We rent service robots to hotels, and our customers keep asking for one that takes room orders up from the kitchen or front desk. I want a delivery robot that drives itself, with a closed compartment that guests open at their door, a touch screen for them, and a portrait advertising screen of 20 inches or more, which helps pay the rent. Plan on 1,000 a year. It's a mid-priced product: cost matters, but a van call-out costs us more than a slightly better part.

It has to carry 50 kg in at least 35 litres, do 1 m/s along corridors and run six hours on a charge. Hotels have carpet, stone floors, ramps up to 10 degrees and lift sills up to 10 mm, and it must manage all of them fully loaded. Keep it within 600 x 600 mm on the floor and 1.05 m high, able to turn round on the spot in a 750 mm circle, because it shares lifts with people. Two of our people lift it into a van, so no more than 70 kg empty.

These units get hard use. Guests lean on them, pull at doors and spill drinks: half a litre tipped over inside must not reach the electronics. If the power goes off, it must not roll down a ramp and the compartment must stay shut, yet hotel staff have to be able to push a stopped robot out of the way. One technician should be able to change a wheel, a castor or the battery on site without taking the upper body off.

The designer's answer:

**What the ramp asks for**

The ramp sets the drive. I budget 55 kg for the robot, but allow for 60, so laden it is 110 kg. On 10 degrees gravity pulls with 110 x 9.81 x sin 10 = 187 N. On wheels of 85 mm radius, two of them driven, that is 8.0 N m each. Rolling resistance at 2% adds 0.9.

I choose two 6.5 inch hub motors of 9 N m rated and 24 N m peak. Their 810 degrees a second gives 1.2 m/s. A geared motor beside each wheel would give more torque, but would take room from the battery. The continuous margin is thin, so long ramps on deep carpet draw on the peak rating. Each hub has a spring-applied brake of 10 N m, which holds the 8.0 with the power off. On a level floor with a friction of about 0.5, the same 10 N m stops the laden robot at 20 / 0.085 / 110 = 2.1 m/s². Going down the ramp, at best 235 - 187 = 48 N is left to slow it, so the controller holds it to 0.4 m/s there.

Each hub's shaft is held on one side only. With about 250 N on a tyre and 50 mm to the face of its support, the moment is 12.5 N m. At the shaft's flats, 14 mm across, that is about 30 MPa, or 60 with a notch factor of 2, against the 235 at which even mild steel yields, which leaves room for shocks.

**Keeping six contact points on the floor**

Two driven wheels near the middle let the robot turn on the spot, and castors at both ends keep it upright. If all were fixed to one rigid chassis, the foot of a 10 degree ramp would lie 134 x 232 / 366 x tan 10 = 15 mm below the line between the castors, and the drive wheels would hang. Springs over the drive wheels would cure that, but their force would not rise with the payload, and grip is what a laden ramp needs.

So on each side a rocker joins the drive wheel to the castor ahead of it, and the two share the load by leverage. The pin is 66 mm ahead of the axle. At the ramp's foot the rocker tilts 10 degrees while the body tilts 2.2, so it needs a little under 8 degrees. Polyurethane buffers stop it at 8. A small spring damper on each tail steadies it and adds some load to the tyre. I estimate that the tyres carry 46% of the laden weight. Standing on the ramp then needs a friction of 187 / (0.46 x 1,079 x cos 10) = 0.38.

The rockers are milled from 6061-T6, as each combines a bore, an axle seat and threads from two directions. Each pin runs in plastic bushes between two sawn aluminium struts, which also tie the chassis plates together.

**A gap for the lidar**

A lidar on top would miss luggage and feet. I put it between base and body, where it looks out about 200 mm above the floor through a gap of 22 mm. Four aluminium pillars, 42 mm across, carry the body over this gap. With one cable duct they hide about 43 degrees of the circle, none of it in the forward half. A push of 100 N at 900 mm height puts about 160 N on each of the two M8 pillar screws that resist it.

The base is two 4 mm laser-cut steel plates on posts and struts. The battery lies low in the middle, with the power and drive boards on a tray above it. Aluminium walls, a trough and a formed lid shut this bay off from wheel dirt, and a fan feeds it through felt. Above the gap, four 20 mm slot-profile uprights carry an aluminium shelf and head plate. The shells could carry the load instead, but then a cracked shell would take a robot off the road. Here they are covers.

**Doors that stay shut without power**

A drawer would present the order well, but 50 kg drawn out 325 mm lies 181 mm ahead of the front castors' contact, against 60 kg about 180 mm behind it: a hand on the drawer could tip the robot. A single door would sweep the whole width of the opening into the corridor. Two doors sweep half as far. They take the front, under a sloping touch screen, and leave the rear for a 24 inch portrait display.

One worm gear motor turns a double crank, and two links open both doors through 100 degrees in about 2 s. Shut, crank and links lie in one line, so pulling a door cannot turn the crank. A friction limiter slips at 3 N m, below the gearbox's 3.5, if an open door is forced. Steel posts stop the open doors at their levers. The hinge edges are barrels about the pivots, which keeps the gap to the jamb under 4 mm. Near the shut position the linkage multiplies its force, so reopening on motor current needs careful testing with fingers in mind. Pressure-sensing strips on the closing edges must reopen the doors at a touch; those edges, now 1.5 mm apart when shut, must be cut back to make room.

The liner is one moulded tub with sealed screws, two lift-out spill trays and a sill across its mouth.

**Shapes that suit a thousand a year**

That volume pays for moulds on the outside. The shells and cap are painted ABS, the skirts and doors tougher PC-ABS, all with 3 mm walls. The shells split across the robot's middle and draw to front and rear, so their flanks lean in by 1 degree. Inside, laser-cut and bent sheet needs no moulds and accepts late changes. The bay's lid is vacuum-formed, as a shallow cover needs only one tool face.

**Wiring, building and servicing**

Power and data rise through the duct, behind the liner and on to the head. The hub motors' leads have slack for the rockers' swing. The emergency stop has two channels whose cut-offs need no software: one drops the motor relay, the other makes the wheels brake and then lets the spring brakes close.

The base is built first, then the skirts, the upper frame, the doors and the head. The front shell goes on last, with six screws. For service, each skirt slides off after five screws. Behind the rear one, two more free the fan and trough; the motors' plugs are then in reach, and the battery slides out once it is unplugged through a hatch and unscrewed from below. Wheels and castors come out downward.

**Check against the brief**

- Payload of 50 kg: drive and brakes are sized for it; the frame is to be load-tested.
- Volume: met, about 39 litres in the liner alone, against 35.
- Speed: met, 1.2 m/s against 1.
- Six hours: 720 Wh. Electronics take about 65 W, or 72 W through the converters; driving half the time adds about 32 W. That gives nearly 7 hours from a new battery, to be tested. Aged to 80% it gives 5.5, so it must be larger or be replaced at 87%.
- Ramp of 10 degrees: holding is met on paper, with 10 N m against 8.0. The climb takes 8.9 of the motors' rated 9, on a guessed rolling resistance, so their heating on long carpeted ramps has to be worked out and tested. Grip is not assured on freshly mopped stone, where friction may be only about 0.4. To be tested. Full braking asks for 235 / 489 = 0.48, so the tyres need a rubber that reaches it wet.
- Sill of 10 mm: missed from a standstill, by the loads at rest. Castor wheels of 30 mm radius need a push of 1.1 times their load, about 310 N for the front pair (the rear pair, of 32.5 mm, needs about as much), and at a friction of 0.5 the tyres give 0.5 x 0.46 x 1,079 = 248 N. It needs larger castors, front and rear, or a run-up whose speed and shock are worked out, then a test.
- Size: met, about 538 x 510 x 930 mm over bumper and stop button, within 600 x 600 x 1,050.
- Turning circle: met, about 660 mm of 750.
- Mass: met, 55 kg planned and about 60 at worst, of 70 allowed; to be weighed.
- Advertising screen: met, 24 inches against 20.
- Guests leaning: missed on paper, to be tested. Empty, with its weight about 150 mm inside the line of its supports, the robot tips sideways at roughly 55 x 9.81 x 0.15 / 0.9 = 90 N of push at 900 mm height. Pushed from behind, it tilts sooner, about the rockers' pins, until the buffers stop it. Wheels, castors and rocker pins must stand further out, within 600 mm and the 750 mm circle, and without ballast, for which the motors have no torque to spare on a ramp; how far has to be worked out. If they move out with the skirts, by 45 mm a side, the push rises only to 55 x 9.81 x 0.195 / 0.9 = 117 N, so leaning still needs its test.
- Half-litre spill: met while goods leave half of the room behind the sill free. On the level each tray holds nearly 0.9 litres, but on a 10 degree descent it keeps only about 0.18, and beside loaded trays a sill of 8 mm would hold back only about 0.1. So the sill is 40 mm high, and what leaves the trays stays in the liner. This is 336 mm wide and keeps 3.36 x 0.4² / (2 x tan 10) = 1.5 litres on that slope. Braking there at 0.5 m/s² tilts the liquid further, to a slope of tan 10 + 0.5 / (9.81 x cos 10) = 0.228, which leaves 3.36 x 0.4² / (2 x 0.228) = 1.2 litres, or about 1.1 less the trays' own plastic. On the level, 3.3 x 3 x 0.18 = 1.8 litres fit above the trays' rims. Goods take up part of this room, and if they are packed tighter, a spill can run over the sill toward the door drive, so the liner's mouth needs a drain to the outside. A drink spilt on top can enter the cap's six microphone holes, which need waterproof membranes.
- No rolling without power: met by the brakes, where the floor gives a friction of about 0.4.
- Doors shut without power: the crank holds them at dead centre; the M4 cross screws between levers and door shafts, which also carry a guest's pull, are to be tested.
- Pushing by staff: a key position frees the brakes while the battery has charge. The key stays there when let go, so a robot left on a ramp would roll; the key must return by itself. Missed with a flat battery. Both brakes need one hand release that staff can hold while pushing, and that springs back when let go.
- Service with the body on: met for wheels, castors and battery, with the robot jacked up or laid over, as their screws lie underneath. Changing a board in the base does need the body off: that means the front shell, four screws and the cables' plugs, then the deck's cover and the bay's lid. I accept that for a low, closed bay.
- Cost: not costed; to be worked out before the moulds are ordered.

One more weakness: no sensor looks straight down for stairs. The robot relies on a depth camera that looks down ahead of it, and on magnetic tape laid as a fence. On wet stone the tyres brake at only 0.4 x 0.46 x 1,079 / 110 = 1.8 m/s², so drop sensors must watch the floor over 1.2² / (2 x 1.8) = 0.40 m beyond the castors, plus 0.12 m for each 0.1 s before the brakes bite, and stop the wheels directly.

**Tipping, fingers, stairs and wet ramps**

The model that follows has none of the changes asked for above yet. All of them hold up its release, the stance, door strips, drop sensors and tyres first. Still to be worked out are how far the stance must widen, how the strips' leads pass the hinges, where drop sensors can look far enough ahead, and how one handle frees both brakes on their swinging rockers.

design.py (build123d, millimetres) builds the pieces and their assembly, and ends with product, the parts list, where each made piece names the folder of its shop programs. Its other words: bodies: what moves as one, the first standing still; joins: how the copies of a body hold; joints: a tree, each at 0 in the pose drawn; stops: copies that meet at the end of a range; loops: pins that close a linkage; rolls: how it runs on the floor; springs: their two ends; order: each copy with the way it comes from, and how far; show: about six seconds of the product at work; along: threaded on before the wire is fixed; carries: the load of its use; yearly: how many are made in a year; spec: the ratings, loads, sizes and flows of such a product; drives: what moves each axis; tools: tool points with their payload; harnesses: wires and cables with their ends, holds and runs, cut to length. Part 1 of 4:

FILE: design.py
"""Hotel room delivery robot. It drives toward +y; the advertising display faces -y."""
import math
from functools import cache

from build123d import *


# ---------------------------------------------------------------- sizes of the skin
# Rows: height, half width, reach to the rear, reach to the front, fullness of the rear and of the front (2 is an ellipse).
BODY = (
    (232, 249, 253, 252, 3.2, 2.9),
    (400, 245, 252, 251, 3.2, 2.9),
    (580, 232, 247, 249, 3.3, 3.1),
    (690, 222, 243, 247, 3.47, 3.36),
    (750, 215, 240, 246, 3.6, 3.55),
    (790, 209, 237, 241, 3.7, 3.7),
    (820, 204, 234, 217, 3.75, 3.9),
    (855, 197, 230, 156, 3.8, 4.0),
    (890, 183, 220, 96, 3.8, 4.0),
    (908, 165, 205, 65, 3.7, 4.0),
    (919, 143, 183, 45, 3.5, 3.8),
    (926, 100, 140, 28, 3.1, 3.2),
    (930, 36, 66, 10, 2.4, 2.4),
)
BASE = (  # the front stays upright and full at its foot, to give the castors room
    (20, 245, 250, 259, 3.2, 3.6),
    (72, 251, 256, 260, 3.2, 3.5),
    (145, 255, 260, 260, 3.2, 3.2),
    (182, 254, 259, 259, 3.2, 3.2),
)
WALL, GAP, DRAFT = 3, 0.5, 1
SLOPE = math.tan(math.radians(DRAFT))
COVE = WALL / 2  # radius of the mouldings' inside corners
SHELL_Z, SEAM_Z = 216, 845
FRONT_SEAM_Z = 790
FOOT_H, FOOT_IN = 22, 11  # the bevel under the body, which runs on past its rim
SKIRT_Z, RING_Z, RING_TOP = 27, 175, 193
FAR, ROWS = 300, 160


# ---------------------------------------------------------------- the skin
@cache
def smooth(rows):
    """Close rows on curves that pass through the given ones without overshooting them."""
    steps = [math.dist(a[:2], b[:2]) for a, b in zip(rows, rows[1:])]
    rates = [[(v - u) / h for u, v in zip(a, b)] for a, b, h in zip(rows, rows[1:], steps)]
    slopes = [rates[0], *([2 * p * q / (p + q) if p * q > 0 else 0 for p, q in zip(a, b)] for a, b in zip(rates, rates[1:])), rates[-1]]
    out = []
    for i in range(ROWS + 1):
        run, k = i * sum(steps) / ROWS, 0
        while k < len(steps) - 1 and run > steps[k]:
            run, k = run - steps[k], k + 1
        t, h = run / steps[k], steps[k]
        out.append([(1 + 2 * t) * (1 - t) ** 2 * a + t * (1 - t) ** 2 * h * p + t * t * (3 - 2 * t) * b + t * t * (t - 1) * h * q
                    for a, b, p, q in zip(rows[k], rows[k + 1], slopes[k], slopes[k + 1])])
    for _ in range(12):  # faired, so that the curvature has no steps
        out = [out[0], *([(u + 2 * v + w) / 4 for u, v, w in zip(*three)] for three in zip(out, out[1:], out[2:])), out[-1]]
    return out


@cache
def sunk(rows, depth):
    """The close rows of the surface that lies depth under the skin."""
    fine, out = smooth(rows), []
    for k, row in enumerate(fine):
        low, high = fine[max(k - 1, 0)], fine[min(k + 1, len(fine) - 1)]
        rate = [(high[i] - low[i]) / (high[0] - low[0]) for i in (1, 2, 3)]
        rise = depth * rate[0] / math.hypot(1, rate[0])
        out.append([row[0] + rise, *(r + s * rise - depth * math.hypot(1, s) for r, s in zip(row[1:4], rate)), *row[4:]])
    return out


def row_at(rows, z, depth=0):
    fine = sunk(rows, depth)
    low, high = next((a, b) for a, b in zip(fine, fine[1:]) if b[0] >= z)
    return [u + (v - u) * (z - low[0]) / (high[0] - low[0]) for u, v in zip(low, high)]


def oval_points(half, reach, full, count=12):
    """Points round one half of a level section, from +x to -x. The flanks lean in from y = 0 by the draft."""
    out = []
    for k in range(count + 1):
        c, s = math.cos(k * math.pi / count), math.sin(k * math.pi / count) * (k < count)
        r = (abs(c) ** full + s ** full) ** (-1 / full)
        out.append(((half - SLOPE * abs(reach) * r * s) * r * c, reach * r * s))
    return out


def level(z, half, rear, front, rear_full, front_full):
    edges = []
    for reach, full in ((-rear, rear_full), (front, front_full)):
        points = [Vector(x, y, z) for x, y in oval_points(half, reach, full)]
        step = points[1].Y * 0.98
        edges.append(Edge.make_spline(points, [Vector(-SLOPE * abs(step), way * step, 0) for way in (1, -1)], parameters=list(range(13)), scale=False))
    return Wire(edges)


@cache
def skin(rows, depth=0):
    """The solid inside the surface that lies depth under the skin."""
    fine = sunk(rows, depth)
    main = Solid.make_loft([level(*row) for row in fine[::5 if rows is BODY else 40]])
    if rows is not BODY:
        return main
    z, *reaches, rear_full, front_full = fine[0]
    foot = Solid.make_loft([level(z - FOOT_H, *(r - FOOT_IN for r in reaches), rear_full, front_full), level(*fine[0])], ruled=True)
    return Solid(Shell([*main.faces().sort_by(Axis.Z)[1:], *foot.faces().sort_by(Axis.Z)[:-1]]))


def skin_y(rows, x, z, side, depth=0):
    """Where that surface lies at x and z, at the rear (side -1) or the front (side 1)."""
    _, half, *rest = row_at(rows, z, depth)
    reach, full = rest[side > 0::2]
    return side * reach * (1 - (abs(x) / (half - SLOPE * 0.85 * reach)) ** full) ** (1 / full)


# ---------------------------------------------------------------- small helpers
UP, DOWN = (Align.CENTER, Align.CENTER, Align.MIN), (Align.CENTER, Align.CENTER, Align.MAX)
CUT, SIDES = Mode.SUBTRACT, (-1, 1)


def pair(x, y):
    return [(s * x, y) for s in SIDES]


def four(x, y):
    return [(sx * x, sy * y) for sy in SIDES for sx in SIDES]


def about(centres, spots):
    return [(x + u, y + v) for x, y in centres for u, v in spots]


def polar(r, degrees):
    return r * math.cos(math.radians(degrees)), r * math.sin(math.radians(degrees))


def slab(x0, x1, y0, y1, z0, z1):
    return Solid.make_box(abs(x1 - x0), abs(y1 - y0), abs(z1 - z0), Plane((min(x0, x1), min(y0, y1), min(z0, z1))))


def upright_plane(y):
    """Sketches on it are in x and z."""
    return Plane.XZ.offset(-y)


def peg(at, way, d, length, draft=0.0):
    """A round bar from at along way, which widens by the draft."""
    plane = Plane(at, z_dir=way)
    if not draft:
        return Solid.make_cylinder(d / 2, length, plane)
    return Solid.make_cone(d / 2, d / 2 + length * math.tan(math.radians(draft)), length, plane)


def boss(at, way, d, bore, length):
    """A drafted screw boss, cored down to the wall that it grows into."""
    return peg(at, way, d, length, 0.6) - peg(at, way, bore, length, -0.6)


def frustum(plane, w, h, r, depth, grow):
    """A rounded rectangle on the plane, grown on every side at depth."""
    ends = [plane.offset(z) * Wire.make_rect(w + 2 * g, h + 2 * g) for z, g in ((0, 0), (depth, grow))]
    return Solid.make_loft([Face(e).fillet_2d(r + g, e.vertices()).outer_wire() for e, g in zip(ends, (0, grow))], ruled=True)


def fin(foot, way, along, thick, length, height):
    """A drafted rib whose crest is centred on foot, and which grows along way into its wall."""
    plane = Plane(foot, x_dir=along, z_dir=way)
    return Solid.make_loft([plane.offset(z) * Wire.make_rect(length + 1.2 * SLOPE * z, thick + 1.2 * SLOPE * z) for z in (0, height)], ruled=True)


def coved(room, walls, r=COVE):
    """A moulding's room less the walls or ribs that stand in it, rounded at their roots."""
    rest = room.cut(*walls).solid()
    return rest.fillet(r, new_edges(room, *walls, combined=rest))


def trimmed(blank, form, *holes):
    """A moulding: its blank (walls, rims, bosses) cut to its outer form, less its holes."""
    with BuildPart() as piece:
        add(blank & form, clean=False)
        if holes:
            add(holes, mode=CUT, clean=False)
    return piece.part


# ---------------------------------------------------------------- sizes of the shells
UPRIGHT_X, UPRIGHT_Y, PROFILE = 183, 140, 20
FRAME_Y = UPRIGHT_Y + PROFILE / 2
SHELL_SCREWS = [(s * UPRIGHT_X, z) for s in SIDES for z in (270, 500, 730)]  # of the front shell and the display's brackets
REAR_SCREWS = [(s * x, z) for s in SIDES for x, z in ((214, 270), (207, 500), (185, 768))]  # beside and above the frame, where a driver passes it
INSERT_BOSS = (9.5, 5)  # for an M4 heat-set insert
LAP, LAP_REBATE, LAP_TONGUE = 3, 1.6, 1.9  # half lap of the side seams
SEAM_PLAY = 1  # at both steps of that lap, so that the shells seat on the frame before they meet
REAR_EDGE = GAP / 2 - SEAM_PLAY
DISPLAY = Plane((0, -204, 581.5), x_dir=(1, 0, 0), z_dir=(0, *polar(1, 177.5)))  # the front of its glass
LIT_W, LIT_H, LIT_R, LIT_BOW = 290, 531, 35, 4.5
BEVEL_SIDE, BEVEL_TOP, BEVEL_FOOT, RECESS = 8, 24, 14, 45
STOP_AT, STOP_HOLE, STOP_SEAT = (0, -252, 268), 16.2, 3.5  # 16 mm control-device hole of IEC 60947-5-1
STOP_KEYWAY = (1.7, 17.9 - STOP_HOLE / 2)  # that standard's keyway: width, and reach from the middle
WING = (((-54, 733), (-9, 697), (21, 669), (71, 620), (122, 560)),  # upper edge, then lower edge: round the corner, and height
        ((122, 560), (85, 580), (50, 603), (19, 625), (-8, 640), (-27, 643), (-42, 637), (-58, 618)))
WING_DEEP, WING_PROUD, WING_WAY, WING_ROOT, TAPE = 1.5, 0.6, 45, -47, 0.15
WING_LAMPS, WING_LENS, WING_LENS_SUNK = ((37, 634), (48, 624), (59, 615)), (56, 11), 0.5
WING_BANKS = (((0, 15), (0.2, 14), (0.4, 12), (0.6, 9), (0.8, 6)), ((0.5, 3), (0.62, 6), (0.74, 7), (0.82, 7), (0.9, 7), (1, 7)))  # bevels beside its edges: share of the edge, and width
DOOR_HALF, DOOR_Z0, DOOR_Z1, DOOR_R, DOOR_GAP = 166, 370, 744, 3, 1.5
PIVOT_X, PIVOT_Y, BLOCK_R, BLOCK_T = 138, 214, 8, 12
KNUCKLE_R = 26  # a door's hinge edge is a barrel about its pivot, so that the gap to the jamb stays under 4 at every angle
BLOCK_Z = (DOOR_Z0 + 12, DOOR_Z1 - 12)
BLOCK_SCREWS = (28, 46)  # inboard of the pivot
DOOR_RIBS, DOOR_RIB_DEEP = (12, 40, 72), 23
WELL_D, WELL_FLOOR = 11, 3
SPEAKER_Z = 268
TOUCH = Plane((0, 122.5, 866.5), x_dir=(-1, 0, 0), z_dir=(0, *polar(1, 60)))  # the ledge under its glass
TOUCH_W, TOUCH_H, TOUCH_R, TOUCH_LEDGE = 246, 166, 14, 8
LOOKOUT = Plane((0, 227, 773.5), x_dir=(-1, 0, 0), z_dir=(0, *polar(1, -30)))  # the back of the upper depth camera, which sees table tops and stair edges
LOOKOUT_WINDOW = (767.5, 94, 28)
STAY_X, STAY_TOP, STAY_Y = 165, 885, (-95, -15)
CAP_BOSSES = [(s * (STAY_X - 16), y) for s in SIDES for y in STAY_Y]
CAMERA_AT, CAMERA_D, CAMERA_SEAT = (0, -218, 889), 8, 897
CAMERA_HOLE = (Vector(CAMERA_AT) - (0, 8, 0), (0, 1, 0), CAMERA_D + 0.5, 18)
CAMERA_BOSSES = [(s * 10, -184) for s in SIDES]
MIC_AT, MIC_R = (0, -70, 915), 36
MIC_BOSSES = about([MIC_AT[:2]], [polar(22, a) for a in (30, 150, 270)])
MICS = [polar(MIC_R, a) for a in range(0, 360, 60)]


def lit_outline(depth, grow=0):
    """The display's window, bowed at the sides, as it is at depth in front of the glass."""
    share = depth / RECESS
    x, r = LIT_W / 2 + BEVEL_SIDE * share + grow, LIT_R + BEVEL_FOOT * share + grow
    top, foot = LIT_H / 2 + BEVEL_TOP * share + grow, -LIT_H / 2 - BEVEL_FOOT * share - grow
    sides = [Edge.make_three_point_arc((s * x, foot), (s * (x + LIT_BOW), 0), (s * x, top)) for s in SIDES]
    face = Face(Wire([sides[0], Edge.make_line((-x, top), (x, top)), sides[1], Edge.make_line((x, foot), (-x, foot))]))
    return face.fillet_2d(r, face.vertices())


@cache
def funnel(grow, start):
    return Solid.make_loft([DISPLAY.offset(z) * lit_outline(z, grow).outer_wire() for z in (start, RECESS)], ruled=True)


def wing_plane(side):
    """Across the body's corner, facing out."""
    way = Vector(*polar(1, -90 + side * WING_WAY))
    return Plane(way * 190, x_dir=way.cross(Vector(0, 0, -1)), z_dir=way)


def wing_prism(side, inset=0):
    """The wing's outline, drawn out across the body's corner."""
    upper, lower = [[(side * u, z - s * inset) for u, z in edge] for s, edge in zip((1, -1), WING)]
    u, z = WING[1][0]
    upper[-1], lower[0] = (side * (u - inset), z + 2), (side * (u - inset), z - 2 + 2 * inset)
    outline = Face(Wire([Edge.make_spline(upper), Edge.make_line(upper[-1], lower[0]), Edge.make_spline(lower), Edge.make_line(lower[-1], upper[0])]))
    return Solid.extrude(wing_plane(side) * outline, wing_plane(side).z_dir * FAR)


def wing_point(u, z, depth):
    """The point that lies depth under the skin at the right wing."""
    ray = Axis(wing_plane(1).from_local_coords((u, z, 0)), wing_plane(1).z_dir)
    return max((p for p, _ in skin(BODY, depth).find_intersection_points(ray)), key=lambda p: p.X)


@cache
def wing_banks():
    """Bevels that lead the skin down into the wings' seats."""
    out, banks = wing_plane(1).z_dir, []
    for points, rows in zip(WING, WING_BANKS):
        edge, sections = Edge.make_spline(list(points)), []
        for share, width in rows:
            away = Vector(0, 0, 1).cross(edge % share)
            foot, crest = (wing_point(*tuple(edge @ share + away * reach)[:2], 0) + out * rise for reach, rise in ((-1, 0.2 - WING_DEEP), (1.3 * width, 0.4)))
            sections.append(Wire.make_polygon([foot, crest, foot + out * 5]))
        banks.append(Solid.make_loft(sections))
    return [*banks, *(bank.mirror(Plane.YZ) for bank in banks)]


@cache
def wing_pocket(side):
    """The wing's seat. Its lower bank runs out toward the rear, so that it leaves the mould."""
    if side < 0:
        return wing_pocket(1).mirror(Plane.YZ)
    upper, plane, bank = [*WING[0][:-1], (WING[0][-1][0], WING[0][-1][1] + 2)], wing_plane(1), []
    under = Wire([Edge.make_spline(upper), *Wire.make_polygon([upper[-1], (upper[-1][0], 540), (upper[0][0], 540), upper[0]], close=False).edges()])
    for u, z in (tuple(Edge.make_spline(list(WING[1])) @ (k / 12))[:2] for k in range(13)):
        hit = wing_point(u, z - 1 - 2 * (u > 70), WING_DEEP)
        bank.append((hit.X, hit.Z - 2 * SLOPE * hit.Y))
    over = Wire([Edge.make_spline(bank), *Wire.make_polygon([bank[-1], (bank[-1][0], 760), (260, 760), (260, bank[0][1]), bank[0]], close=False).edges()])
    seat = Solid.extrude(plane * Face(under), plane.z_dir * FAR) & Solid.extrude(Plane.XZ * Face(over), (0, -FAR, -2 * SLOPE * FAR))
    return seat - skin(BODY, WING_DEEP)


def lamp_holes():
    """Drilled through the wings' seats: place, way, diameter and depth."""
    return [(tuple(wing_plane(s).from_local_coords((s * u, z, 76))), tuple(-wing_plane(s).z_dir), 10, 36) for s in SIDES for u, z in WING_LAMPS]


@cache
def rear_shell_form():
    with BuildPart() as form:
        add(skin(BODY), clean=False)
        add([wing_pocket(s) for s in SIDES], mode=CUT, clean=False)
        add(wing_banks(), mode=CUT, clean=False)
        add([funnel(0, 0), peg(STOP_AT, (0, -1, 0), 23, 3, 20)], mode=CUT, clean=False)
    return form.part


def rear_shell_blank():
    (x, y, z), (key, reach) = STOP_AT, STOP_KEYWAY
    with BuildPart() as room:
        add(coved(skin(BODY, WALL), [funnel(3, 2)]), clean=False)
        add(peg((x, y + STOP_SEAT, z), (0, -1, 0), 28, 5, 20), mode=CUT, clean=False)
        add([boss((x, -FRAME_Y - SHEET, z), (0, -1, 0), *INSERT_BOSS, 36) for x, z in REAR_SCREWS], mode=CUT, clean=False)
    with BuildPart() as blank:
        add(slab(-FAR, FAR, -FAR, REAR_EDGE, SHELL_Z, SEAM_Z - GAP / 2))
        add([room.part, skin(BODY, LAP_REBATE) & slab(-FAR, FAR, -LAP - SEAM_PLAY, 1, SHELL_Z - 1, SEAM_Z)], mode=CUT, clean=False)
        add(funnel(3, 2), clean=False)
        add(peg((x, y + 5, z), (0, -1, 0), STOP_HOLE, 10) + slab(x - key / 2, x + key / 2, y - 5, y + 5, z, z + reach), mode=CUT, clean=False)
    return blank.part


def make_rear_shell():
    return trimmed(rear_shell_blank(), rear_shell_form(), *(peg(*hole) for hole in lamp_holes()))


def wing_blank():
    return (wing_prism(1, 0.5) & wing_plane(1) * slab(WING_ROOT, FAR, 0, SEAM_Z, 0, FAR)) - skin(BODY, WING_DEEP - TAPE) - funnel(0.3, 0)


def wing_form():
    """The wing's face, with a sunk lens over the lamps."""
    first, middle, last = map(Vector, WING_LAMPS)
    slot = Plane(middle, x_dir=last - first) * pad(*WING_LENS, 5)
    return skin(BODY, -WING_PROUD) - (Solid.extrude(wing_plane(1) * slot, wing_plane(1).z_dir * FAR) - skin(BODY, WING_LENS_SUNK - WING_PROUD))


@cache
def make_right_wing():
    return trimmed(wing_blank(), wing_form())


def make_left_wing():
    return mirror(make_right_wing(), Plane.YZ)


def door_opening(inset):
    return frustum(Plane((0, 190, (DOOR_Z0 + DOOR_Z1) / 2), x_dir=(1, 0, 0), z_dir=(0, 1, 0)), 2 * (DOOR_HALF - inset), DOOR_Z1 - DOOR_Z0 - 2 * inset, DOOR_R - inset, 70, (0.7 if not inset else -0.7))


def front_window(y, z, w, h):
    """A drafted opening from y forward."""
    return frustum(upright_plane(y).shift_origin((0, y, z)), w, h, 3, -25, 0.5)


def front_shell_windows():
    """For the upper depth camera and the speaker."""
    grille = [(0, 0), *(polar(7 * ring, 60 * k / ring) for ring in (1, 2, 3) for k in range(6 * ring))]
    return [front_window(LOOKOUT.origin.Y, *LOOKOUT_WINDOW), *(peg((x, 246, SPEAKER_Z + z), (0, 1, 0), 3.5, 8, 2) for x, z in grille)]


def front_shell_form(openings):
    with BuildPart() as form:
        add(skin(BODY), clean=False)
        add([*openings, *(peg((x, FRAME_Y + WELL_FLOOR, z), (0, 1, 0), WELL_D, 80, 0.6) for x, z in SHELL_SCREWS)], mode=CUT, clean=False)
    return form.part


def front_shell_blank():
    top = FRONT_SEAM_Z - GAP / 2
    with BuildPart() as room:
        add(skin(BODY, WALL), clean=False)
        add([peg((x, FRAME_Y, z), (0, 1, 0), WELL_D + 4, 80, 0.6) for x, z in SHELL_SCREWS], mode=CUT, clean=False)
    with BuildPart() as blank:
        add([slab(-FAR, FAR, GAP / 2, FAR, SHELL_Z, top), skin(BODY, LAP_TONGUE) & slab(-FAR, FAR, -LAP, 1, SHELL_Z, top)], clean=False)
        add([room.part, *(peg((x, FRAME_Y - 1, z), (0, 1, 0), 5.5, WELL_FLOOR + 2) for x, z in SHELL_SCREWS)], mode=CUT, clean=False)
    return blank.part


def make_front_shell():
    return trimmed(front_shell_blank(), front_shell_form([door_opening(0), *front_shell_windows()]))


def knuckle(r):
    """The front half of a barrel about the right pivot, whose flanks run on rearward with draft."""
    (x, y), lean = polar(r, 3 * DRAFT), 3 * SLOPE * 50
    flanks = Wire.make_polygon([(-x, y), (-x - lean, y - 50), (x + lean, y - 50), (x, y)], close=False)
    return Solid.extrude(Pos(PIVOT_X, PIVOT_Y, DOOR_Z0 - 40) * Face(Wire([Edge.make_three_point_arc((x, y), (0, r), (-x, y)), *flanks.edges()])), (0, 0, DOOR_Z1 - DOOR_Z0 + 70))


@cache
def door_form():
    form = (skin(BODY) & slab(-FAR, PIVOT_X, 100, FAR, SHELL_Z, SEAM_Z)) + knuckle(KNUCKLE_R)
    crease = form.edges().sort_by_distance((PIVOT_X - KNUCKLE_R / 2, PIVOT_Y + KNUCKLE_R, (DOOR_Z0 + DOOR_Z1) / 2))[0]
    return form.fillet(COVE, [crease])


def door_blank():
    seat, middle = PIVOT_Y + BLOCK_R, (DOOR_Z0 + DOOR_Z1) / 2
    bosses = [(PIVOT_X - u, seat, z) for u in BLOCK_SCREWS for z in BLOCK_Z]
    between_ends = frustum(upright_plane(200).shift_origin((PIVOT_X, 200, middle)), 80, DOOR_Z1 - DOOR_Z0 - 2 * (DOOR_GAP + WALL), 3, -50, -0.6)
    ribs = [fin((x, skin_y(BODY, x, middle, 1) - DOOR_RIB_DEEP, middle), (0, 1, 0), (0, 0, 1), 1.5, 310, 32) for x in DOOR_RIBS]
    with BuildPart() as room:
        add((coved(skin(BODY, WALL), ribs, COVE / 2) & (slab(-FAR, PIVOT_X, 100, FAR, SHELL_Z, SEAM_Z) + knuckle(KNUCKLE_R - WALL - 1))) + (knuckle(KNUCKLE_R - WALL) & between_ends), clean=False)
        add([boss(at, (0, 1, 0), 7, 2.8, 26) for at in bosses], mode=CUT, clean=False)
    with BuildPart() as blank:
        add(door_opening(DOOR_GAP) & slab(DOOR_GAP / 2, FAR, PIVOT_Y - 1, FAR, 0, SEAM_Z))
        add(room.part, mode=CUT, clean=False)
    return blank.part


@cache
def make_right_door():
    return trimmed(door_blank(), door_form())


def make_left_door():
    return mirror(make_right_door(), Plane.YZ)


@cache
def top_cap_form():
    pocket = frustum(TOUCH, TOUCH_W + 2, TOUCH_H + 2, TOUCH_R + 1, 12, 10)
    with BuildPart() as form:
        add(skin(BODY), clean=False)
        add([pocket.fillet(COVE, pocket.faces().sort_by(Axis(TOUCH.location))[0].edges()),
             *(peg((x, y, 922), (0, 0, 1), 1.5, 10, 4) for x, y in about([MIC_AT[:2]], MICS))], mode=CUT, clean=False)
    return form.part


def top_cap_blank():
    bosses = [*(((x, y, STAY_TOP), INSERT_BOSS) for x, y in CAP_BOSSES), *(((x, y, CAMERA_SEAT), (6, 2.3)) for x, y in CAMERA_BOSSES), *(((x, y, MIC_AT[2]), (6, 2.3)) for x, y in MIC_BOSSES)]
    with BuildPart() as room:
        add(coved(skin(BODY, WALL), [frustum(TOUCH.offset(-3), TOUCH_W + 5, TOUCH_H + 5, TOUCH_R + 2.5, 18, 15)]), clean=False)
        add([boss(at, (0, 0, 1), *size, 930 - at[2]) for at, size in bosses], mode=CUT, clean=False)
    mouth = Wire.make_rect(TOUCH_W - 2 * TOUCH_LEDGE + 1, TOUCH_H - 2 * TOUCH_LEDGE + 3)
    window = Solid.extrude(TOUCH * Pos(0, 1.4, 1) * Face(mouth).fillet_2d(3, mouth.vertices()), (0, 0, -6))
    with BuildPart() as blank:
        add(slab(-250, 250, -250, 270, FRONT_SEAM_Z + GAP / 2, 950) - slab(-FAR, FAR, -FAR, GAP / 2, SHELL_Z, SEAM_Z + GAP / 2))
        add([room.part, funnel(3 + GAP, 0), window], mode=CUT, clean=False)
    return blank.part


def make_top_cap():
    return trimmed(top_cap_blank(), top_cap_form(), peg(*CAMERA_HOLE))


# ---------------------------------------------------------------- skirts and trim
BOTTOM_Z, DECK_Z, PLATE = 30, 168, 4  # undersides of the chassis plates
BOTTOM_TOP, DECK_TOP = BOTTOM_Z + PLATE, DECK_Z + PLATE
LOW_LUGS = [(-196, -176), (0, -226), (196, -176), (-200, 189), (0, 230), (200, 189)]
HIGH_LUGS = [*four(196, 194), *((0, s * 244) for s in SIDES)]
LUG_W, LUG_T, LUG_Z = 16, 2.4, ((SKIRT_Z + BOTTOM_Z) / 2, (DECK_TOP + RING_Z) / 2)
LUGS = [(x, y, z) for spots, z in zip((LOW_LUGS, HIGH_LUGS), LUG_Z) for x, y in spots]
FLANK_X, FLANK_Y, FLANK_Z, FLANK_SINK = 254.9, 13, 152, 6.9  # a countersunk M3 at each end of a skirt
VENT_PITCH, VENT_TOP, VENT_STEP = 14.6, 81, 9.3
VENT_ROWS = ((19, 5), (22, 6.5), (23, 7.5), (24, 7.5), (23, 6), (20, 4.5))  # holes, and the size of the middle one
VENT_LEAST = 3
SONAR_Z, SONAR_X, SONAR_PITCH, SONAR_D = 112, 168, 26, 19
SONAR_HOLE, SONAR_SINK, SONAR_HEAD, SONAR_FACE, SONAR_BACK = 16, 21, 12, -8.5, -17
FRONT_SONAR_X = 98  # 7 degrees off the path, so that a glass door returns the echo
SONAR_HEADS = pair(SONAR_PITCH / 2, 0)
PILLAR_X, PILLAR_Y, PILLAR_D = 196, 115, 42
PILLARS = four(PILLAR_X, PILLAR_Y)
PANEL_Y = 241  # the service panel's front
DOCK_Z, SERVICE_Z, DEPTH_Z = 68, 113, 149
FRONT_WINDOWS = ((DOCK_Z, 106, 44), (SERVICE_Z, 122, 30), (DEPTH_Z, 94, 26))
BUMPER_Z, BUMPER_H, BUMPER_T, BUMPER_END = 38, 14, 10, 130  # it stands 9 ahead of the skirt's belly and runs round both corners
BUMPER_LEAD = Vector(74, skin_y(BASE, 74, BUMPER_Z, 1), BUMPER_Z)
RING_ROWS = ((RING_Z, 254.5), (186, 252.5), (RING_TOP, 247))
COVER_Z, COVER_T, COVER_HALF, RING_OPEN = 191, 3, 243, 218
RING_SCREWS = four(228, 62) + four(80, 232)
RING_ROOM = 248.8  # its half width inside, under the flange
RING_BOSS, RING_HOLE = 10, 5.5  # wide for M4, as the moulding's shrinkage scatters by 1 across the ring


def oval(z, half):
    """The base's outline at a half width."""
    return level(z, half, half + 5, half + 5, *BASE[-1][4:])


def sonar_plane(x, side):
    """Through the two places where a sonar's heads pierce the skirt, facing out."""
    lean = (skin_y(BASE, x + 1, SONAR_Z, 1) - skin_y(BASE, x - 1, SONAR_Z, 1)) / 2
    way = Vector(-lean, side, 0).normalized()
    y = sum(skin_y(BASE, x + u * way.Y, SONAR_Z, side) for u, _ in SONAR_HEADS) / 2
    return Plane((x, y, SONAR_Z), x_dir=Vector(0, 0, 1).cross(way), z_dir=way)


SONARS = {-1: [sonar_plane(x, -1) for x in (-SONAR_X, 0, SONAR_X)], 1: [sonar_plane(x, 1) for x in (-FRONT_SONAR_X, FRONT_SONAR_X)]}


def skirt_holes(side):
    """What is drilled after moulding: place, way, diameter and depth."""
    return [*(((x, y, LUG_Z[0] - LUG_T / 2), (0, 0, 1), 4.5, LUG_T + 2) for x, y in LOW_LUGS if side * y > 0), *[(BUMPER_LEAD + (0, 1, 0), (0, -1, 0), 12, 7)] * (side > 0)]


def sunk_holes(side):
    """Drilled and countersunk, for the flank screws and the sonars' bezels: place, way, diameter, depth and the countersink's diameter."""
    return [*(((s * FLANK_X, side * FLANK_Y, FLANK_Z), (-s, 0, 0), 3.4, WALL + 1, FLANK_SINK) for s in SIDES),
            *((tuple(p.from_local_coords(at)), tuple(-p.z_dir), SONAR_HOLE, 10, SONAR_SINK) for p in SONARS[side] for at in SONAR_HEADS)]


def skirt_openings(side):
    """Moulded in: staggered vents at the rear, which shrink toward the ends of their rows, and windows at the front."""
    if side > 0:
        return [front_window(PANEL_Y, *window) for window in FRONT_WINDOWS]
    spots = [((k - (count - 1) / 2) * VENT_PITCH, VENT_TOP - row * VENT_STEP, d - (d - VENT_LEAST) * abs(2 * k / (count - 1) - 1) ** 1.5)
             for row, (count, d) in enumerate(VENT_ROWS) for k in range(count)]
    return [peg((x, skin_y(BASE, x, z, -1) + 7, z), (0, -1, 0), round(2 * d) / 2 - 0.2, 11, DRAFT) for x, z, d in spots]


def skirt_blank(side):
    with BuildPart() as room:
        add(skin(BASE, WALL), clean=False)
        for z, way in ((SKIRT_Z, 1), (RING_Z, -1)):  # the rims lie along the pull, and are eased inside to a narrow land
            add(Solid.make_loft([level(*row_at(BASE, z - way, WALL - 1.3)), level(*row_at(BASE, z + 3 * way, WALL + 0.7))], ruled=True), clean=False)
        add([fin((x, y - side * LUG_W / 2, z), (0, side, 0), (1, 0, 0), LUG_T - 0.25, LUG_W, 50) for x, y, z in LUGS if side * y > 0], mode=CUT, clean=False)
        if side > 0:  # a collar closes the gap round the service window
            z, w, h = FRONT_WINDOWS[1]
            add(frustum(upright_plane(PANEL_Y + 1).shift_origin((0, PANEL_Y + 1, z)), w + 4, h + 4, 5, -25, 0.5), mode=CUT, clean=False)
    with BuildPart() as blank:
        add(slab(-FAR, FAR, side * GAP / 2, side * FAR, SKIRT_Z, RING_Z))
        add(room.part, mode=CUT, clean=False)
    return blank.part


def skirt(side):
    sinks = [peg(at, way, d, deep) + Solid.make_cone(sink / 2 + 1, 1, sink / 2, Plane(at, z_dir=way).offset(-1)) for at, way, d, deep, sink in sunk_holes(side)]
    return trimmed(skirt_blank(side), skin(BASE), *skirt_openings(side), *(peg(*hole) for hole in skirt_holes(side)), *sinks)


def make_rear_skirt():
    return skirt(-1)


def make_front_skirt():
    return skirt(1)


@cache
def trim_ring_form():
    with BuildPart() as form:
        add(Solid.make_loft([oval(z, half) for z, half in RING_ROWS]))
        add(Solid.make_loft([oval(COVER_Z, COVER_HALF + GAP), oval(RING_TOP + 1, COVER_HALF + GAP + 0.2)]), mode=CUT)
    return form.part


def make_trim_ring():
    under = COVER_Z - WALL
    cove = [oval(under - COVE + rise, RING_ROOM - COVE + out) for out, rise in (polar(COVE, a) for a in range(15, 90, 14))]
    with BuildPart() as ring:
        add(trim_ring_form())
        add(Solid.make_loft([oval(RING_Z - 1, RING_ROWS[0][1] - WALL), cove[0]]) + Solid.make_loft(cove), mode=CUT)
        add([peg((x, y, DECK_TOP), (0, 0, 1), RING_BOSS, under + 1 - DECK_TOP, DRAFT) for x, y in RING_SCREWS])
        add(Solid.make_loft([oval(under - 1, RING_OPEN + 0.2), oval(COVER_Z + 1, RING_OPEN)]), mode=CUT)
        add([peg((x, y, RING_TOP + 1), (0, 0, -1), PILLAR_D + 2, 8, DRAFT) for x, y in PILLARS], mode=CUT)
        add([peg((x, y, COVER_Z), (0, 0, -1), RING_HOLE, COVER_Z - DECK_TOP, 0.6) for x, y in RING_SCREWS], mode=CUT)
    return ring.part


FILTER_HALF, FILTER_Z, FILTER_T = 178, (31, 99), 2


def make_vent_filter():
    """Pale felt behind the vents."""
    with BuildPart() as felt:
        add(skin(BASE, WALL + TAPE) & slab(-FILTER_HALF, FILTER_HALF, -FAR, -100, *FILTER_Z))
        add(skin(BASE, WALL + TAPE + FILTER_T), mode=CUT)
    return felt.part


# ---------------------------------------------------------------- sizes of the chassis
CLEAR = {3: 3.4, 4: 4.5, 5: 5.5, 6: 6.6, 8: 9}
CLINCH = {3: 4.2, 4: 5.4, 8: 10.5, 10: 14}  # holes for self-clinching nuts
PITCH = {3: 0.5, 4: 0.7, 5: 0.8, 6: 1, 8: 1.25, 10: 1.5}
SHEET, STANDOFF_D, STANDOFF_H, BOARD_T = 2, 4.2, 10, 1.6
WHEEL_X, WHEEL_Y, WHEEL_R, WHEEL_W, AXLE_D, AXLE_FLATS, BRAKE_D = 182, 50, 85, 58, 17, 14, 96
POST_D, POST_H, POST_TAP = 16, DECK_Z - BOTTOM_TOP, 16
POSTS = PILLARS[:2] + pair(PILLAR_X, 152)  # the front ones stand ahead of the tyres
CASTOR_X, CASTOR_Y, CASTOR_ROOM = 117, (-160, 197), (64, 51)  # rear, front
CASTORS = [spot for y in CASTOR_Y for spot in pair(CASTOR_X, y)]
CASTOR_H, FRONT_CASTOR_H = 90, 79
REAR_CASTOR, FRONT_CASTOR = (CASTOR_H, 32.5, 22, 58, 25), (FRONT_CASTOR_H, 30, 13, 42, 16)  # height, wheels' radius, trail, width, body's width
# A rocker joins each drive wheel to the castor ahead of it, so that the tyres take 46% of the laden weight and 53% of the empty one.
# Its pin lies so far ahead that 10 N m of braking on each wheel lifts no rear castor, on any slope.
ROCKER_Y, ROCKER_Z, ROCKER_W, ROCKER_SWING = 116, 70, 30, 8  # the foot and the crest of a 10 degree ramp ask for 7.6
ROCKER_AXLE, ROCKER_STEM, ROCKER_EYE = WHEEL_Y - ROCKER_Y, CASTOR_Y[1] - ROCKER_Y, (-124, 19)  # these and the next two lines are measured from its pin
ROCKER_ENDS, ROCKER_KEEL, ROCKER_TOP = (ROCKER_EYE[0] - 10, ROCKER_STEM + 16), -16, 41
ROCKER_SOLE, ROCKER_SEAT = FRONT_CASTOR_H - ROCKER_Z, WHEEL_R + AXLE_FLATS / 2 - ROCKER_Z
ROCKER_BORE, ROCKER_TAP, AXLE_SLOT = 18, 16, AXLE_D + 0.2
PIN_D, PIN_SPIGOT, PIN_PLAY, PIN_L, PIN_TAP = 16, 12, 0.05, ROCKER_W + 2.3, 13  # 0.3 of end play between the bushes' flanges
STRUT_W, STRUT_T, STRUT_TAP = 20, 10, 15
PIN_END = PIN_L / 2 + STRUT_T - 0.3
STRUTS = about(pair(CASTOR_X, ROCKER_Y), pair((PIN_L + STRUT_T) / 2, 0))
BUFFER_D, BUFFER_H, BUFFER_REACH = 30, 50, 72
BUFFERS = about(pair(CASTOR_X, ROCKER_Y), [(0, s * BUFFER_REACH) for s in SIDES])
# A spring damper presses each rocker's tail down with 51 N, 72 from the pin, and uses 20 of its stroke of 24.
EYE_SCREW, EYE_PLAY, DAMPER_LUG, DAMPER_LUG_SCREWS, DAMPER_LUG_TAP = (8, 12), 0.2, (12, 30, 25), [(0, s * 9) for s in SIDES], 10
DAMPER_X, DAMPER_TOP, DAMPER_FOOT = CASTOR_X + (ROCKER_W + EYE_SCREW[1]) / 2, (-73, 152), (ROCKER_Y + ROCKER_EYE[0], ROCKER_Z + ROCKER_EYE[1])
DAMPER_L, SPRING_SEATS, SPRING_D, SPRING_WIRE = math.dist(DAMPER_TOP, DAMPER_FOOT), (24, 66), 22, 2
DAMPER_LUGS = pair(CASTOR_X + (ROCKER_W - DAMPER_LUG[0]) / 2, DAMPER_TOP[0])
CAP_T, CAP_L, CAP_SCREWS, CAP_ROOM = 12, 50, four(8, 16), 58
CAP_Z = WHEEL_R - AXLE_FLATS / 2 - CAP_T
STIRRUP_T, STIRRUP_W, STIRRUP_LEG, STIRRUP_END, STIRRUP_SCREWS = 5, 52, 44, 71, four(16, 61)
STIRRUP_PATH = [(s * y, z) for s in SIDES for y, z in ((STIRRUP_END, DECK_Z - STIRRUP_T / 2), (STIRRUP_LEG, DECK_Z - STIRRUP_T / 2), (STIRRUP_LEG, CASTOR_H + STIRRUP_T / 2))[::-s]]
BATTERY, BATTERY_FOOT, BATTERY_SCREWS = (160, 200, 80), 7, four(32, 109)
ANGLE_T, ANGLE_W, ANGLE_X, ANGLE_SCREWS = 3, 44, 249.8, four(233, 12)  # the skirts' brackets
ANGLE_PATH = [(224, DECK_Z - ANGLE_T / 2), (ANGLE_X, DECK_Z - ANGLE_T / 2), (ANGLE_X, FLANK_Z - 8)]
TRAY_Z, TRAY_LEG, TRAY_W, TRAY_MID, TRAY_DECK = 116, 82.5, 180, 10, (158, 244)
TRAY_SCREWS = about([(0, TRAY_MID)], four(100, 80))
TRAY_PATH = [(s * x, z) for s in SIDES for x, z in ((107, BOTTOM_TOP + SHEET / 2), (TRAY_LEG, BOTTOM_TOP + SHEET / 2), (TRAY_LEG, TRAY_Z + SHEET / 2))[::-s]]
PANEL_W, PANEL_SCREWS = 126, [(s * 30, 226) for s in SIDES]
PANEL_PATH = [(218, BOTTOM_TOP + SHEET / 2), (PANEL_Y - SHEET / 2, BOTTOM_TOP + SHEET / 2), (PANEL_Y - SHEET / 2, 164)]
BREAKER_X, FUSES_X, KEY_X, SOCKET_X, DEPTH_SCREWS = -51, -20, 16, 45, 22.5
KEY_BUSH, SOCKET_BUSH, FUSE_BOX, FUSE_SLOTS = (19, 16), (20, 18.5), (36, 20), (-13.5, -6.5, 6.5, 13.5)  # the bushes: across, and over their flats
DOCK_BLOCK, DOCK_SCREW_X, STRIP, STRIP_PITCH, STRIP_SUNK, STRIP_SCREW_X = (104, 42, 16), 44, (100, 10, 6), 22, 2, 22
STRIP_GROOVE, STRIP_SLEEVE, SLEEVE_HOLE = STRIP[1] + 0.4, 6, 6.2  # brass sleeves carry the current and the screws' load
FAN, FAN_T, FAN_BORE, FAN_SCREWS = 60, 15, 57, four(25, 25)
SPEAKER_BORE, SPEAKER_SCREWS = 48, four(21, 21)
BRACKET_MID, BRACKET_W, BRACKET_FEET = 42, 100, [(s * 42, -14) for s in SIDES]
BRACKET_PATH = [(-22, SHEET / 2), (-SHEET / 2, SHEET / 2), (-SHEET / 2, BRACKET_MID + 34)]
BASE_FAN_Y, SPEAKER_Y, BODY_FAN = -196, 234, (-90, 80)
LIDAR_AT, LIDAR_D, LIDAR_H, LIDAR_SCREWS = (0, 178), 76, 41, four(20, 20)
DUCT_AT, DUCT_D, DUCT_SPIGOT, DUCT_BORE = (0, -170), 38, 34, 30
FLOOR_LAMP, GROMMET_AT, GROMMET_HOLE = (88, 25), (66, 114), 16
TAPE_SENSOR, TAPE_SENSOR_AT, TAPE_SENSOR_SCREWS = (84, 20, 8), (0, 196), pair(34, 0)  # it reads the magnetic tape that fences off stairs
WINDOW_X, WINDOW_Y, SPINE = 78, (-134, 124), 12
DECK_TIES = [(70, -158), (42, -158), (52, 185), (-52, 148)]  # rear sonars, fan, front skirt, service panel

# Battery and boards lie in a bay that is shut off from the wheels: an arch at each side, a trough between the rear castors, the fan's bracket
# and the service panel at its ends, and a lid over the deck's windows. The fan fills it through the felt, and the air leaves high up at the front.
ARCH_T, ARCH_Z, ARCH_END = 1.5, (BOTTOM_TOP + GAP, DECK_Z - GAP), -BATTERY[1] / 2
ARCH_X, ARCH_NOSE = TRAY_LEG + (SHEET + ARCH_T) / 2, (PANEL_W + ARCH_T) / 2
ARCH_STUDS, ARCH_VENTS, LEAD_HOLE, WIRE_NOTCH = about([(TRAY_MID, 77)], four(76, 20)), [(y, 140) for y in range(170, 211, 8)], (-72, 146), 224
TROUGH_X, TROUGH_FLOOR, TROUGH_Y = ARCH_X + ARCH_T + 0.25, 32, (BASE_FAN_Y - SHEET, ARCH_END - GAP)
TROUGH_PATH = [(s * x, z) for s in SIDES for x, z in ((TROUGH_X, ARCH_Z[1]), (TROUGH_X, BOTTOM_TOP + ARCH_T / 2 + TROUGH_X - TROUGH_FLOOR), (TROUGH_FLOOR, BOTTOM_TOP + ARCH_T / 2))[::-s]]
FAN_FOOT_Z, FAN_FOOT_W, FAN_FEET = BOTTOM_TOP + ARCH_T, 52, pair(15, BASE_FAN_Y + 13)
FAN_Z, FAN_PATH = FAN_FOOT_Z + BRACKET_MID, [(BASE_FAN_Y + 20, FAN_FOOT_Z + SHEET / 2), (BASE_FAN_Y - SHEET / 2, FAN_FOOT_Z + SHEET / 2), (BASE_FAN_Y - SHEET / 2, ARCH_Z[1])]
SHROUD = Plane((0, TROUGH_Y[0], 67), x_dir=(1, 0, 0), z_dir=(0, -1, 0))
SHROUD_NECK, SHROUD_FLARE, SHROUD_WALL, SHROUD_PORT, SHROUD_SCREWS = (120, 58), 50, 2.5, (26, 46), pair(42, 5)
SHROUD_RIM = WALL + TAPE + FILTER_T - 0.3  # under the skirt's skin: it presses into the felt
LID_H, LID_WALL, LID_RIM, LID_MID = 12, 1.8, 14, sum(WINDOW_Y) / 2
LID_SCREWS = about([(0, LID_MID)], four(60, WINDOW_Y[1] - LID_MID + 8.5))
HATCH, HATCH_AT, HATCH_SCREWS = (80, 52), (0, 148), pair(46, 0)  # a hand reaches the battery's plug through it

# Boards: size, place and screw holes.
POWER_BOARD, POWER_AT, POWER_HOLES = (156, 104), (0, 68), [(x, s * 47) for x in (-73, 8, 73) for s in SIDES]
DRIVE_BOARD, DRIVE_AT, DRIVE_HOLES = (76, 120), [(s * 40, -50) for s in SIDES], four(33, 55)
CONTROL_BOARD, CONTROL_AT, CONTROL_HOLES = (120, 80), (-75, -40), four(55, 35)
MEDIA_BOARD, MEDIA_AT, MEDIA_HOLES = (120, 84), (0, -20), four(55, 37)
TRAY_STANDOFFS = about([POWER_AT], POWER_HOLES) + about(DRIVE_AT, DRIVE_HOLES)

# ---------------------------------------------------------------- sizes of the upper frame and the door drive
DOOR_PLAY = 0.5  # between the upper pivot clips and their bushes
FLOOR_Z, SHELF_Z, HEAD_Z = 222, 361, 749 + DOOR_PLAY
FLOOR_TOP, SHELF_TOP, HEAD_TOP, RAIL_Z = FLOOR_Z + PLATE, SHELF_Z + PLATE, HEAD_Z + PLATE, SHELF_Z - PROFILE / 2
UPRIGHTS, CROSS_Y, SHELF_SCREWS, LINER_SCREWS = four(UPRIGHT_X, UPRIGHT_Y), 105, four(UPRIGHT_X, 70), about([(0, 33)], four(125, 110))
PROFILE_BORE, PROFILE_TAP, LIP = 5, 15, 1.8
PROFILE_SIDE = [(s * x, y) for s in SIDES for x, y in ((9, 10), (3.1, 10), (3.1, 10 - LIP), (5.5, 10 - LIP), (5.5, 6.5), (2.8, 3.8))[::-s]]  # 20 series, slot 6
PROFILE_OUTLINE = [p for turn in ((1, 0), (0, -1), (-1, 0), (0, 1)) for p in ((x * turn[0] - y * turn[1], x * turn[1] + y * turn[0]) for x, y in PROFILE_SIDE)]
UPRIGHT = (HEAD_Z - FLOOR_TOP, [(RAIL_Z - FLOOR_TOP, CLEAR[6])])  # length, cross holes
SIDE_RAIL = (2 * UPRIGHT_Y - PROFILE, [(UPRIGHT_Y - PROFILE / 2 + s * CROSS_Y, CLEAR[6]) for s in SIDES])
CROSS_RAIL = (2 * UPRIGHT_X - PROFILE, [])
LINER_W, LINER_H, LINER_DEEP, LINER_R = 342, 383, 325, 11  # 43 litres up to the doors
LINER = Plane(Plane((0, 203, SHELF_TOP), x_dir=(-1, 0, 0), z_dir=(0, *polar(1, DRAFT))).location * Pos(0, LINER_H / 2))
# Two trays of 0.9 litres lie rim to rim. Each is lifted over the other and the sill, and comes out level through the 240 between the open doors.
SPILL_TRAY, SPILL_R, SPILL_DRAFT, SPILL_WALL = (153, 290, 22), 12, 2, 1.6
SPILL_AT = (SPILL_TRAY[0] / 2 + SPILL_DRAFT + 0.1, 33)
SILL_H, SILL_T, SILL_IN = 40, 5, 21  # it dams the liner's mouth, on a ramp too
COMPUTER, COMPUTER_AT, COMPUTER_SCREWS = (130, 110, 42), (85, 30), four(72, 35)
PANEL_24, GLASS_T, DISPLAY_SCREWS = (312, 540, 12), 2, (-200, 100)  # side holes from its middle
DISPLAY_BRACKET_Z, DISPLAY_WEB_Z, DISPLAY_LIP, EAR_H, EAR_EDGE = (260, 778), (366, 696), 16, 20, 6
EAR_SLOT = 7  # the middle ear's hole sets the rear shell's height; upright slots in the other two take up its shrinkage
STAY_W, STAY_SCREW_Z, FOOT_X = 104, 768, STAY_X - SHEET
STAY_PATH = [(STAY_X, HEAD_TOP), (STAY_X, STAY_TOP - SHEET / 2), (STAY_X - 25, STAY_TOP - SHEET / 2)]
FOOT_PATH = [(FOOT_X - 21, HEAD_TOP + SHEET / 2), (FOOT_X, HEAD_TOP + SHEET / 2), (FOOT_X, STAY_SCREW_Z + 9)]
STAY_MID = sum(STAY_Y) / 2
STAY_ROWS = [y - STAY_MID for y in STAY_Y]
FOOT_SCREWS = [(s * (FOOT_X - 13), y) for s in SIDES for y in STAY_Y]
LOOKOUT_W, LOOKOUT_FEET, LOOKOUT_TIP = 60, pair(20, 202), LOOKOUT.from_local_coords((0, 12, -SHEET / 2))
LOOKOUT_KNEE = LOOKOUT_TIP + LOOKOUT.y_dir * (HEAD_TOP + SHEET / 2 - LOOKOUT_TIP.Z) / LOOKOUT.y_dir.Z
LOOKOUT_PATH = [(194, LOOKOUT_KNEE.Z), (LOOKOUT_KNEE.Y, LOOKOUT_KNEE.Z), (LOOKOUT_TIP.Y, LOOKOUT_TIP.Z)]
AERIALS = [(-125, y) for y in (-75, -20, 35)]
RISER_X, FLOOR_TIES, GASKET_T, BLOCK_L, BLOCK_HOLE = -40, [(-155, -85), (120, -108)], 3, 46, 3.9
DOOR_STOP = (15, 10)
DOOR_STOPS = [pair(x, skin_y(BODY, x, z, 1, WALL) - DOOR_STOP[0] / 2) for x, z in ((12, DOOR_Z0), (54, HEAD_Z))]
DOOR_SWING, LEVER_R, LEVER_W, CRANK_R = 100, 30, 14, 30
LEVER_SHUT = DOOR_SWING / 2 - 90
LEVER_STOP_D, LEVER_STOP_H, LEVER_STOP_REACH = 12, 20, 20  # a post under the shelf meets each open door's lever, and keeps the door off its jamb
LEVER_STOP_AT = Vector(PIVOT_X, PIVOT_Y) + Vector(LEVER_STOP_REACH, -(LEVER_W + LEVER_STOP_D) / 2).rotate(Axis.Z, LEVER_SHUT - DOOR_SWING)
LEVER_STOPS = pair(LEVER_STOP_AT.X, LEVER_STOP_AT.Y)
CRANK_Y = PIVOT_Y + polar(LEVER_R, LEVER_SHUT)[1]
LEVER_PINS = {s: (s * (PIVOT_X + polar(LEVER_R, LEVER_SHUT)[0]), CRANK_Y) for s in SIDES}

CRANK_PINS = {s: (s * CRANK_R, CRANK_Y) for s in SIDES}  # shut, crank and links lie in one line, so that no pull on a door turns the crank
LINK_L = math.dist(LEVER_PINS[1], CRANK_PINS[1])
LEVER_OPEN = 2 * PIVOT_X - LEVER_PINS[1][0]
CRANK_SWING = math.floor(math.degrees(math.acos((CRANK_R ** 2 + LEVER_OPEN ** 2 - LINK_L ** 2) / (2 * CRANK_R * LEVER_OPEN))))
MOTOR_PLATE, PACKER_T = (116, 140), 10
MOTOR_TOP = SHELF_Z - PROFILE - PACKER_T
MOTOR_Z, LIMITER_Z, LIMITER_FLANGE, LIMITER_SEAT = MOTOR_TOP - PLATE, MOTOR_TOP + 1, 8, 14
CRANK_W, CRANK_T, CRANK_HUB, CRANK_Z, SHOULDER = 16, 8, 26, LIMITER_Z + LIMITER_FLANGE, 6
CRANK_TOP = CRANK_Z + CRANK_T
DOWEL_L, JOURNAL_D, JOURNAL_BUSH, CRANK_STOP_D = 20, 8, 10, 6  # the journal runs in the shelf, and keeps the links' thrust off the motor's shaft
JOURNAL_Z, CRANK_STOP = SHELF_TOP - 0.5 - DOWEL_L, (26, CRANK_Y - (CRANK_W + CRANK_STOP_D) / 2)
MOTOR_SCREWS, MOTOR_PLATE_SCREWS = about([(0, CRANK_Y - 11)], four(15, 24)), pair(45, CROSS_Y)
END_SWITCHES = [Location((0, CRANK_Y, MOTOR_TOP), (0, 0, a)) * Location((CRANK_R, 0, 0), (0, 0, turn)) * Pos(-4, 0)
                for a, turn in ((180, 0), (CRANK_SWING, 43))]  # they look up at the crank's ends across 1 mm
END_SWITCH, END_SCREW, END_PIP, DOOR_TIE = (25, 8), 19, (11, 2.5), (-44, 146)
PIVOT_D, PIVOT_PLAY, PIVOT_BUSH, LINK_BUSH, PIVOTS = 10, 0.05, 12, 7, pair(PIVOT_X, PIVOT_Y)
CLIP_GROOVE, CLIP_T = 8, 1  # DIN 6799 size 8
CLIP_Z, PIVOT_TOP, PIVOT_SCREW_Z = (SHELF_TOP + 1, HEAD_Z - 1 - DOOR_PLAY - CLIP_T), 757, (CRANK_Z + CRANK_T / 2, *BLOCK_Z)


# ---------------------------------------------------------------- features that several pieces share
def discs(d, spots):
    return [Pos(*spot) * Face(Wire.make_circle(d / 2)) for spot in spots]


def pad(w, h, r, at=(0, 0)):
    face = Face(Wire.make_rect(w, h))
    return Pos(*at) * face.fillet_2d(r, face.vertices())


def flatted(d, flats, at=(0, 0)):
    """A circle with two flats."""
    return Pos(*at) * (Face(Wire.make_circle(d / 2)) & Face(Wire.make_rect(flats, 2 * d))).face()


def tie_slots(spots, across=(1, 0)):
    """Two slots with a bridge between them, for a cable tie."""
    return [pad(*((4, 7) if across[0] else (7, 4)), 1.5, (x + 5 * s * across[0], y + 5 * s * across[1])) for x, y in spots for s in SIDES]


def blind_thread(at, way, d, deep):
    """A tapped hole with its tap drill, which goes three pitches deeper."""
    plane, core, end = Plane(at, z_dir=way), round(d - PITCH[d], 1), deep + 3 * PITCH[d]
    return peg(at, way, d, deep) + peg(at, way, core, end) + Solid.make_cone(core / 2, 0, 0.3 * core, plane.offset(end))


def through(plane, faces, deep):
    """Cutters for faces sketched on a plane, to both its sides."""
    return [Solid.extrude(plane.offset(-deep) * face, plane.z_dir * 2 * deep) for face in faces]


def folded(plane, path, thick, width):
    """A strip bent along path, which is its middle, with an inside radius of one thickness."""
    runs = [(Vector(b) - Vector(a)).normalized() for a, b in zip(path, path[1:])]
    outs = [((a + b) / (1 + a.dot(b))).cross(Vector(0, 0, thick / 2)) for a, b in zip([runs[0], *runs], [*runs, runs[-1]])]
    face = Face(Wire.make_polygon([Vector(p) + o * s for s in SIDES for p, o in list(zip(path, outs))[::s]]))
    for corner, a, b in zip(path[1:], runs, runs[1:]):
        for radius, s in ((thick, 1), (2 * thick, -1)):
            face = face.fillet_2d(radius, [face.vertices().sort_by_distance(Vector(corner) + (b - a).normalized() * s * thick)[0]])
    return through(plane, [face], width / 2)[0]


def turned(*profile):
    """A round body about z through (radius, z) points."""
    return Solid.revolve(Plane.XZ * Face(Wire.make_polygon(profile)), 360, Axis.Z)


def deck_outline(z, depth):
    return Face(level(0, *row_at(BODY, z, depth)[1:]))


# ---------------------------------------------------------------- chassis
def make_bottom_plate():
    with BuildPart() as plate:
        with BuildSketch():
            add(Face(level(0, *(reach - 7 for reach in BASE[0][1:4]), *BASE[0][4:])))
            add(discs(2 * CASTOR_ROOM[0], CASTORS[:2]), mode=CUT)
            add([pad(2 * CASTOR_ROOM[1], 200, CASTOR_ROOM[1] - 1, at) for at in pair(CASTOR_X, CASTOR_Y[1] + 44)], mode=CUT)  # the front ones open to the rim
            for x, size in ((WHEEL_X, (WHEEL_W + 10, 2 * WHEEL_R + 10, 14)), (WHEEL_X - WHEEL_W / 2, (46, BRAKE_D + 8, 5)), (CASTOR_X + 7, (52, CAP_ROOM, 5))):
                add([pad(*size, at) for at in pair(x, WHEEL_Y)], mode=CUT)  # tyre, brake and axle cap come out downward
            add([*discs(CLEAR[8], POSTS), *discs(CLEAR[5], STRUTS), *discs(GROMMET_HOLE, [*pair(*GROMMET_AT), TAPE_SENSOR_AT]), *discs(4, about([TAPE_SENSOR_AT], TAPE_SENSOR_SCREWS))], mode=CUT)
            add([*discs(CLEAR[5], BATTERY_SCREWS), *discs(CLEAR[4], FAN_FEET), pad(*HATCH, 8, HATCH_AT), *discs(4, [*TRAY_SCREWS, *PANEL_SCREWS, *about([HATCH_AT], HATCH_SCREWS), *LOW_LUGS])], mode=CUT)
        extrude(amount=PLATE, dir=(0, 0, 1))
    return plate.part


def make_deck():
    with BuildPart() as deck:
        with BuildSketch():
            add(Face(oval(0, 248)))
            add([pad(WHEEL_W + 10, 96, 6, at) for at in pair(WHEEL_X, WHEEL_Y)], mode=CUT)
            add([pad(WINDOW_X - SPINE / 2, WINDOW_Y[1] - WINDOW_Y[0], 8, (s * (WINDOW_X + SPINE / 2) / 2, LID_MID)) for s in SIDES], mode=CUT)  # the boards are reached through these
            add([*discs(CLEAR[8], POSTS + BUFFERS), *discs(CLINCH[8], PILLARS[2:]), *discs(CLEAR[3], about([LIDAR_AT], LIDAR_SCREWS))], mode=CUT)
            add(discs(CLEAR[5], STRUTS + about(CASTORS[:2], STIRRUP_SCREWS) + about(DAMPER_LUGS, DAMPER_LUG_SCREWS)), mode=CUT)
            add([*discs(DUCT_SPIGOT + 0.4, [DUCT_AT]), *discs(22, [LIDAR_AT]), *tie_slots(DECK_TIES)], mode=CUT)
            add(discs(4, [*RING_SCREWS, *ANGLE_SCREWS, *LID_SCREWS]), mode=CUT)
        extrude(amount=PLATE, dir=(0, 0, 1))
    return deck.part


def make_deck_cover():
    with BuildPart() as cover:
        with BuildSketch():
            add(Face(oval(0, COVER_HALF)))
            add([*discs(PILLAR_D + 1, PILLARS), *discs(LIDAR_D + 3, [LIDAR_AT]), *discs(DUCT_D + 1, [DUCT_AT]), *discs(5, RING_SCREWS)], mode=CUT)
        extrude(amount=COVER_T, dir=(0, 0, 1))
    return cover.part


@cache
def make_chassis_post():
    with BuildPart() as bar:
        Cylinder(POST_D / 2, POST_H, align=UP)
        chamfer(bar.edges().filter_by(GeomType.CIRCLE), 0.5)
        add([blind_thread((0, 0, z), (0, 0, way), 8, POST_TAP) for z, way in ((0, 1), (POST_H, -1))], mode=CUT)
    return bar.part


def rocker_outline():
    """Seen from the side. Each slope of its back lands flat on a buffer at the end of the swing."""
    (rear, front), (cos, sin) = ROCKER_ENDS, polar(1, ROCKER_SWING)
    rise = DECK_Z - BUFFER_H - ROCKER_Z
    ridge = (rise - ROCKER_TOP * cos) / sin
    face = Face(Wire.make_polygon([(rear, ROCKER_SOLE), (-34, ROCKER_SOLE), (-12, ROCKER_KEEL), (12, ROCKER_KEEL), (34, ROCKER_SOLE), (front, ROCKER_SOLE),
                                   (front, (rise - front * sin) / cos), (ridge, ROCKER_TOP), (-ridge, ROCKER_TOP), (rear, (rise + rear * sin) / cos)]))
    face = face.fillet_2d(12, [v for v in face.vertices() if rear + 1 < v.X < front - 1])
    return face.fillet_2d(2, [v for v in face.vertices() if not rear + 1 < v.X < front - 1])
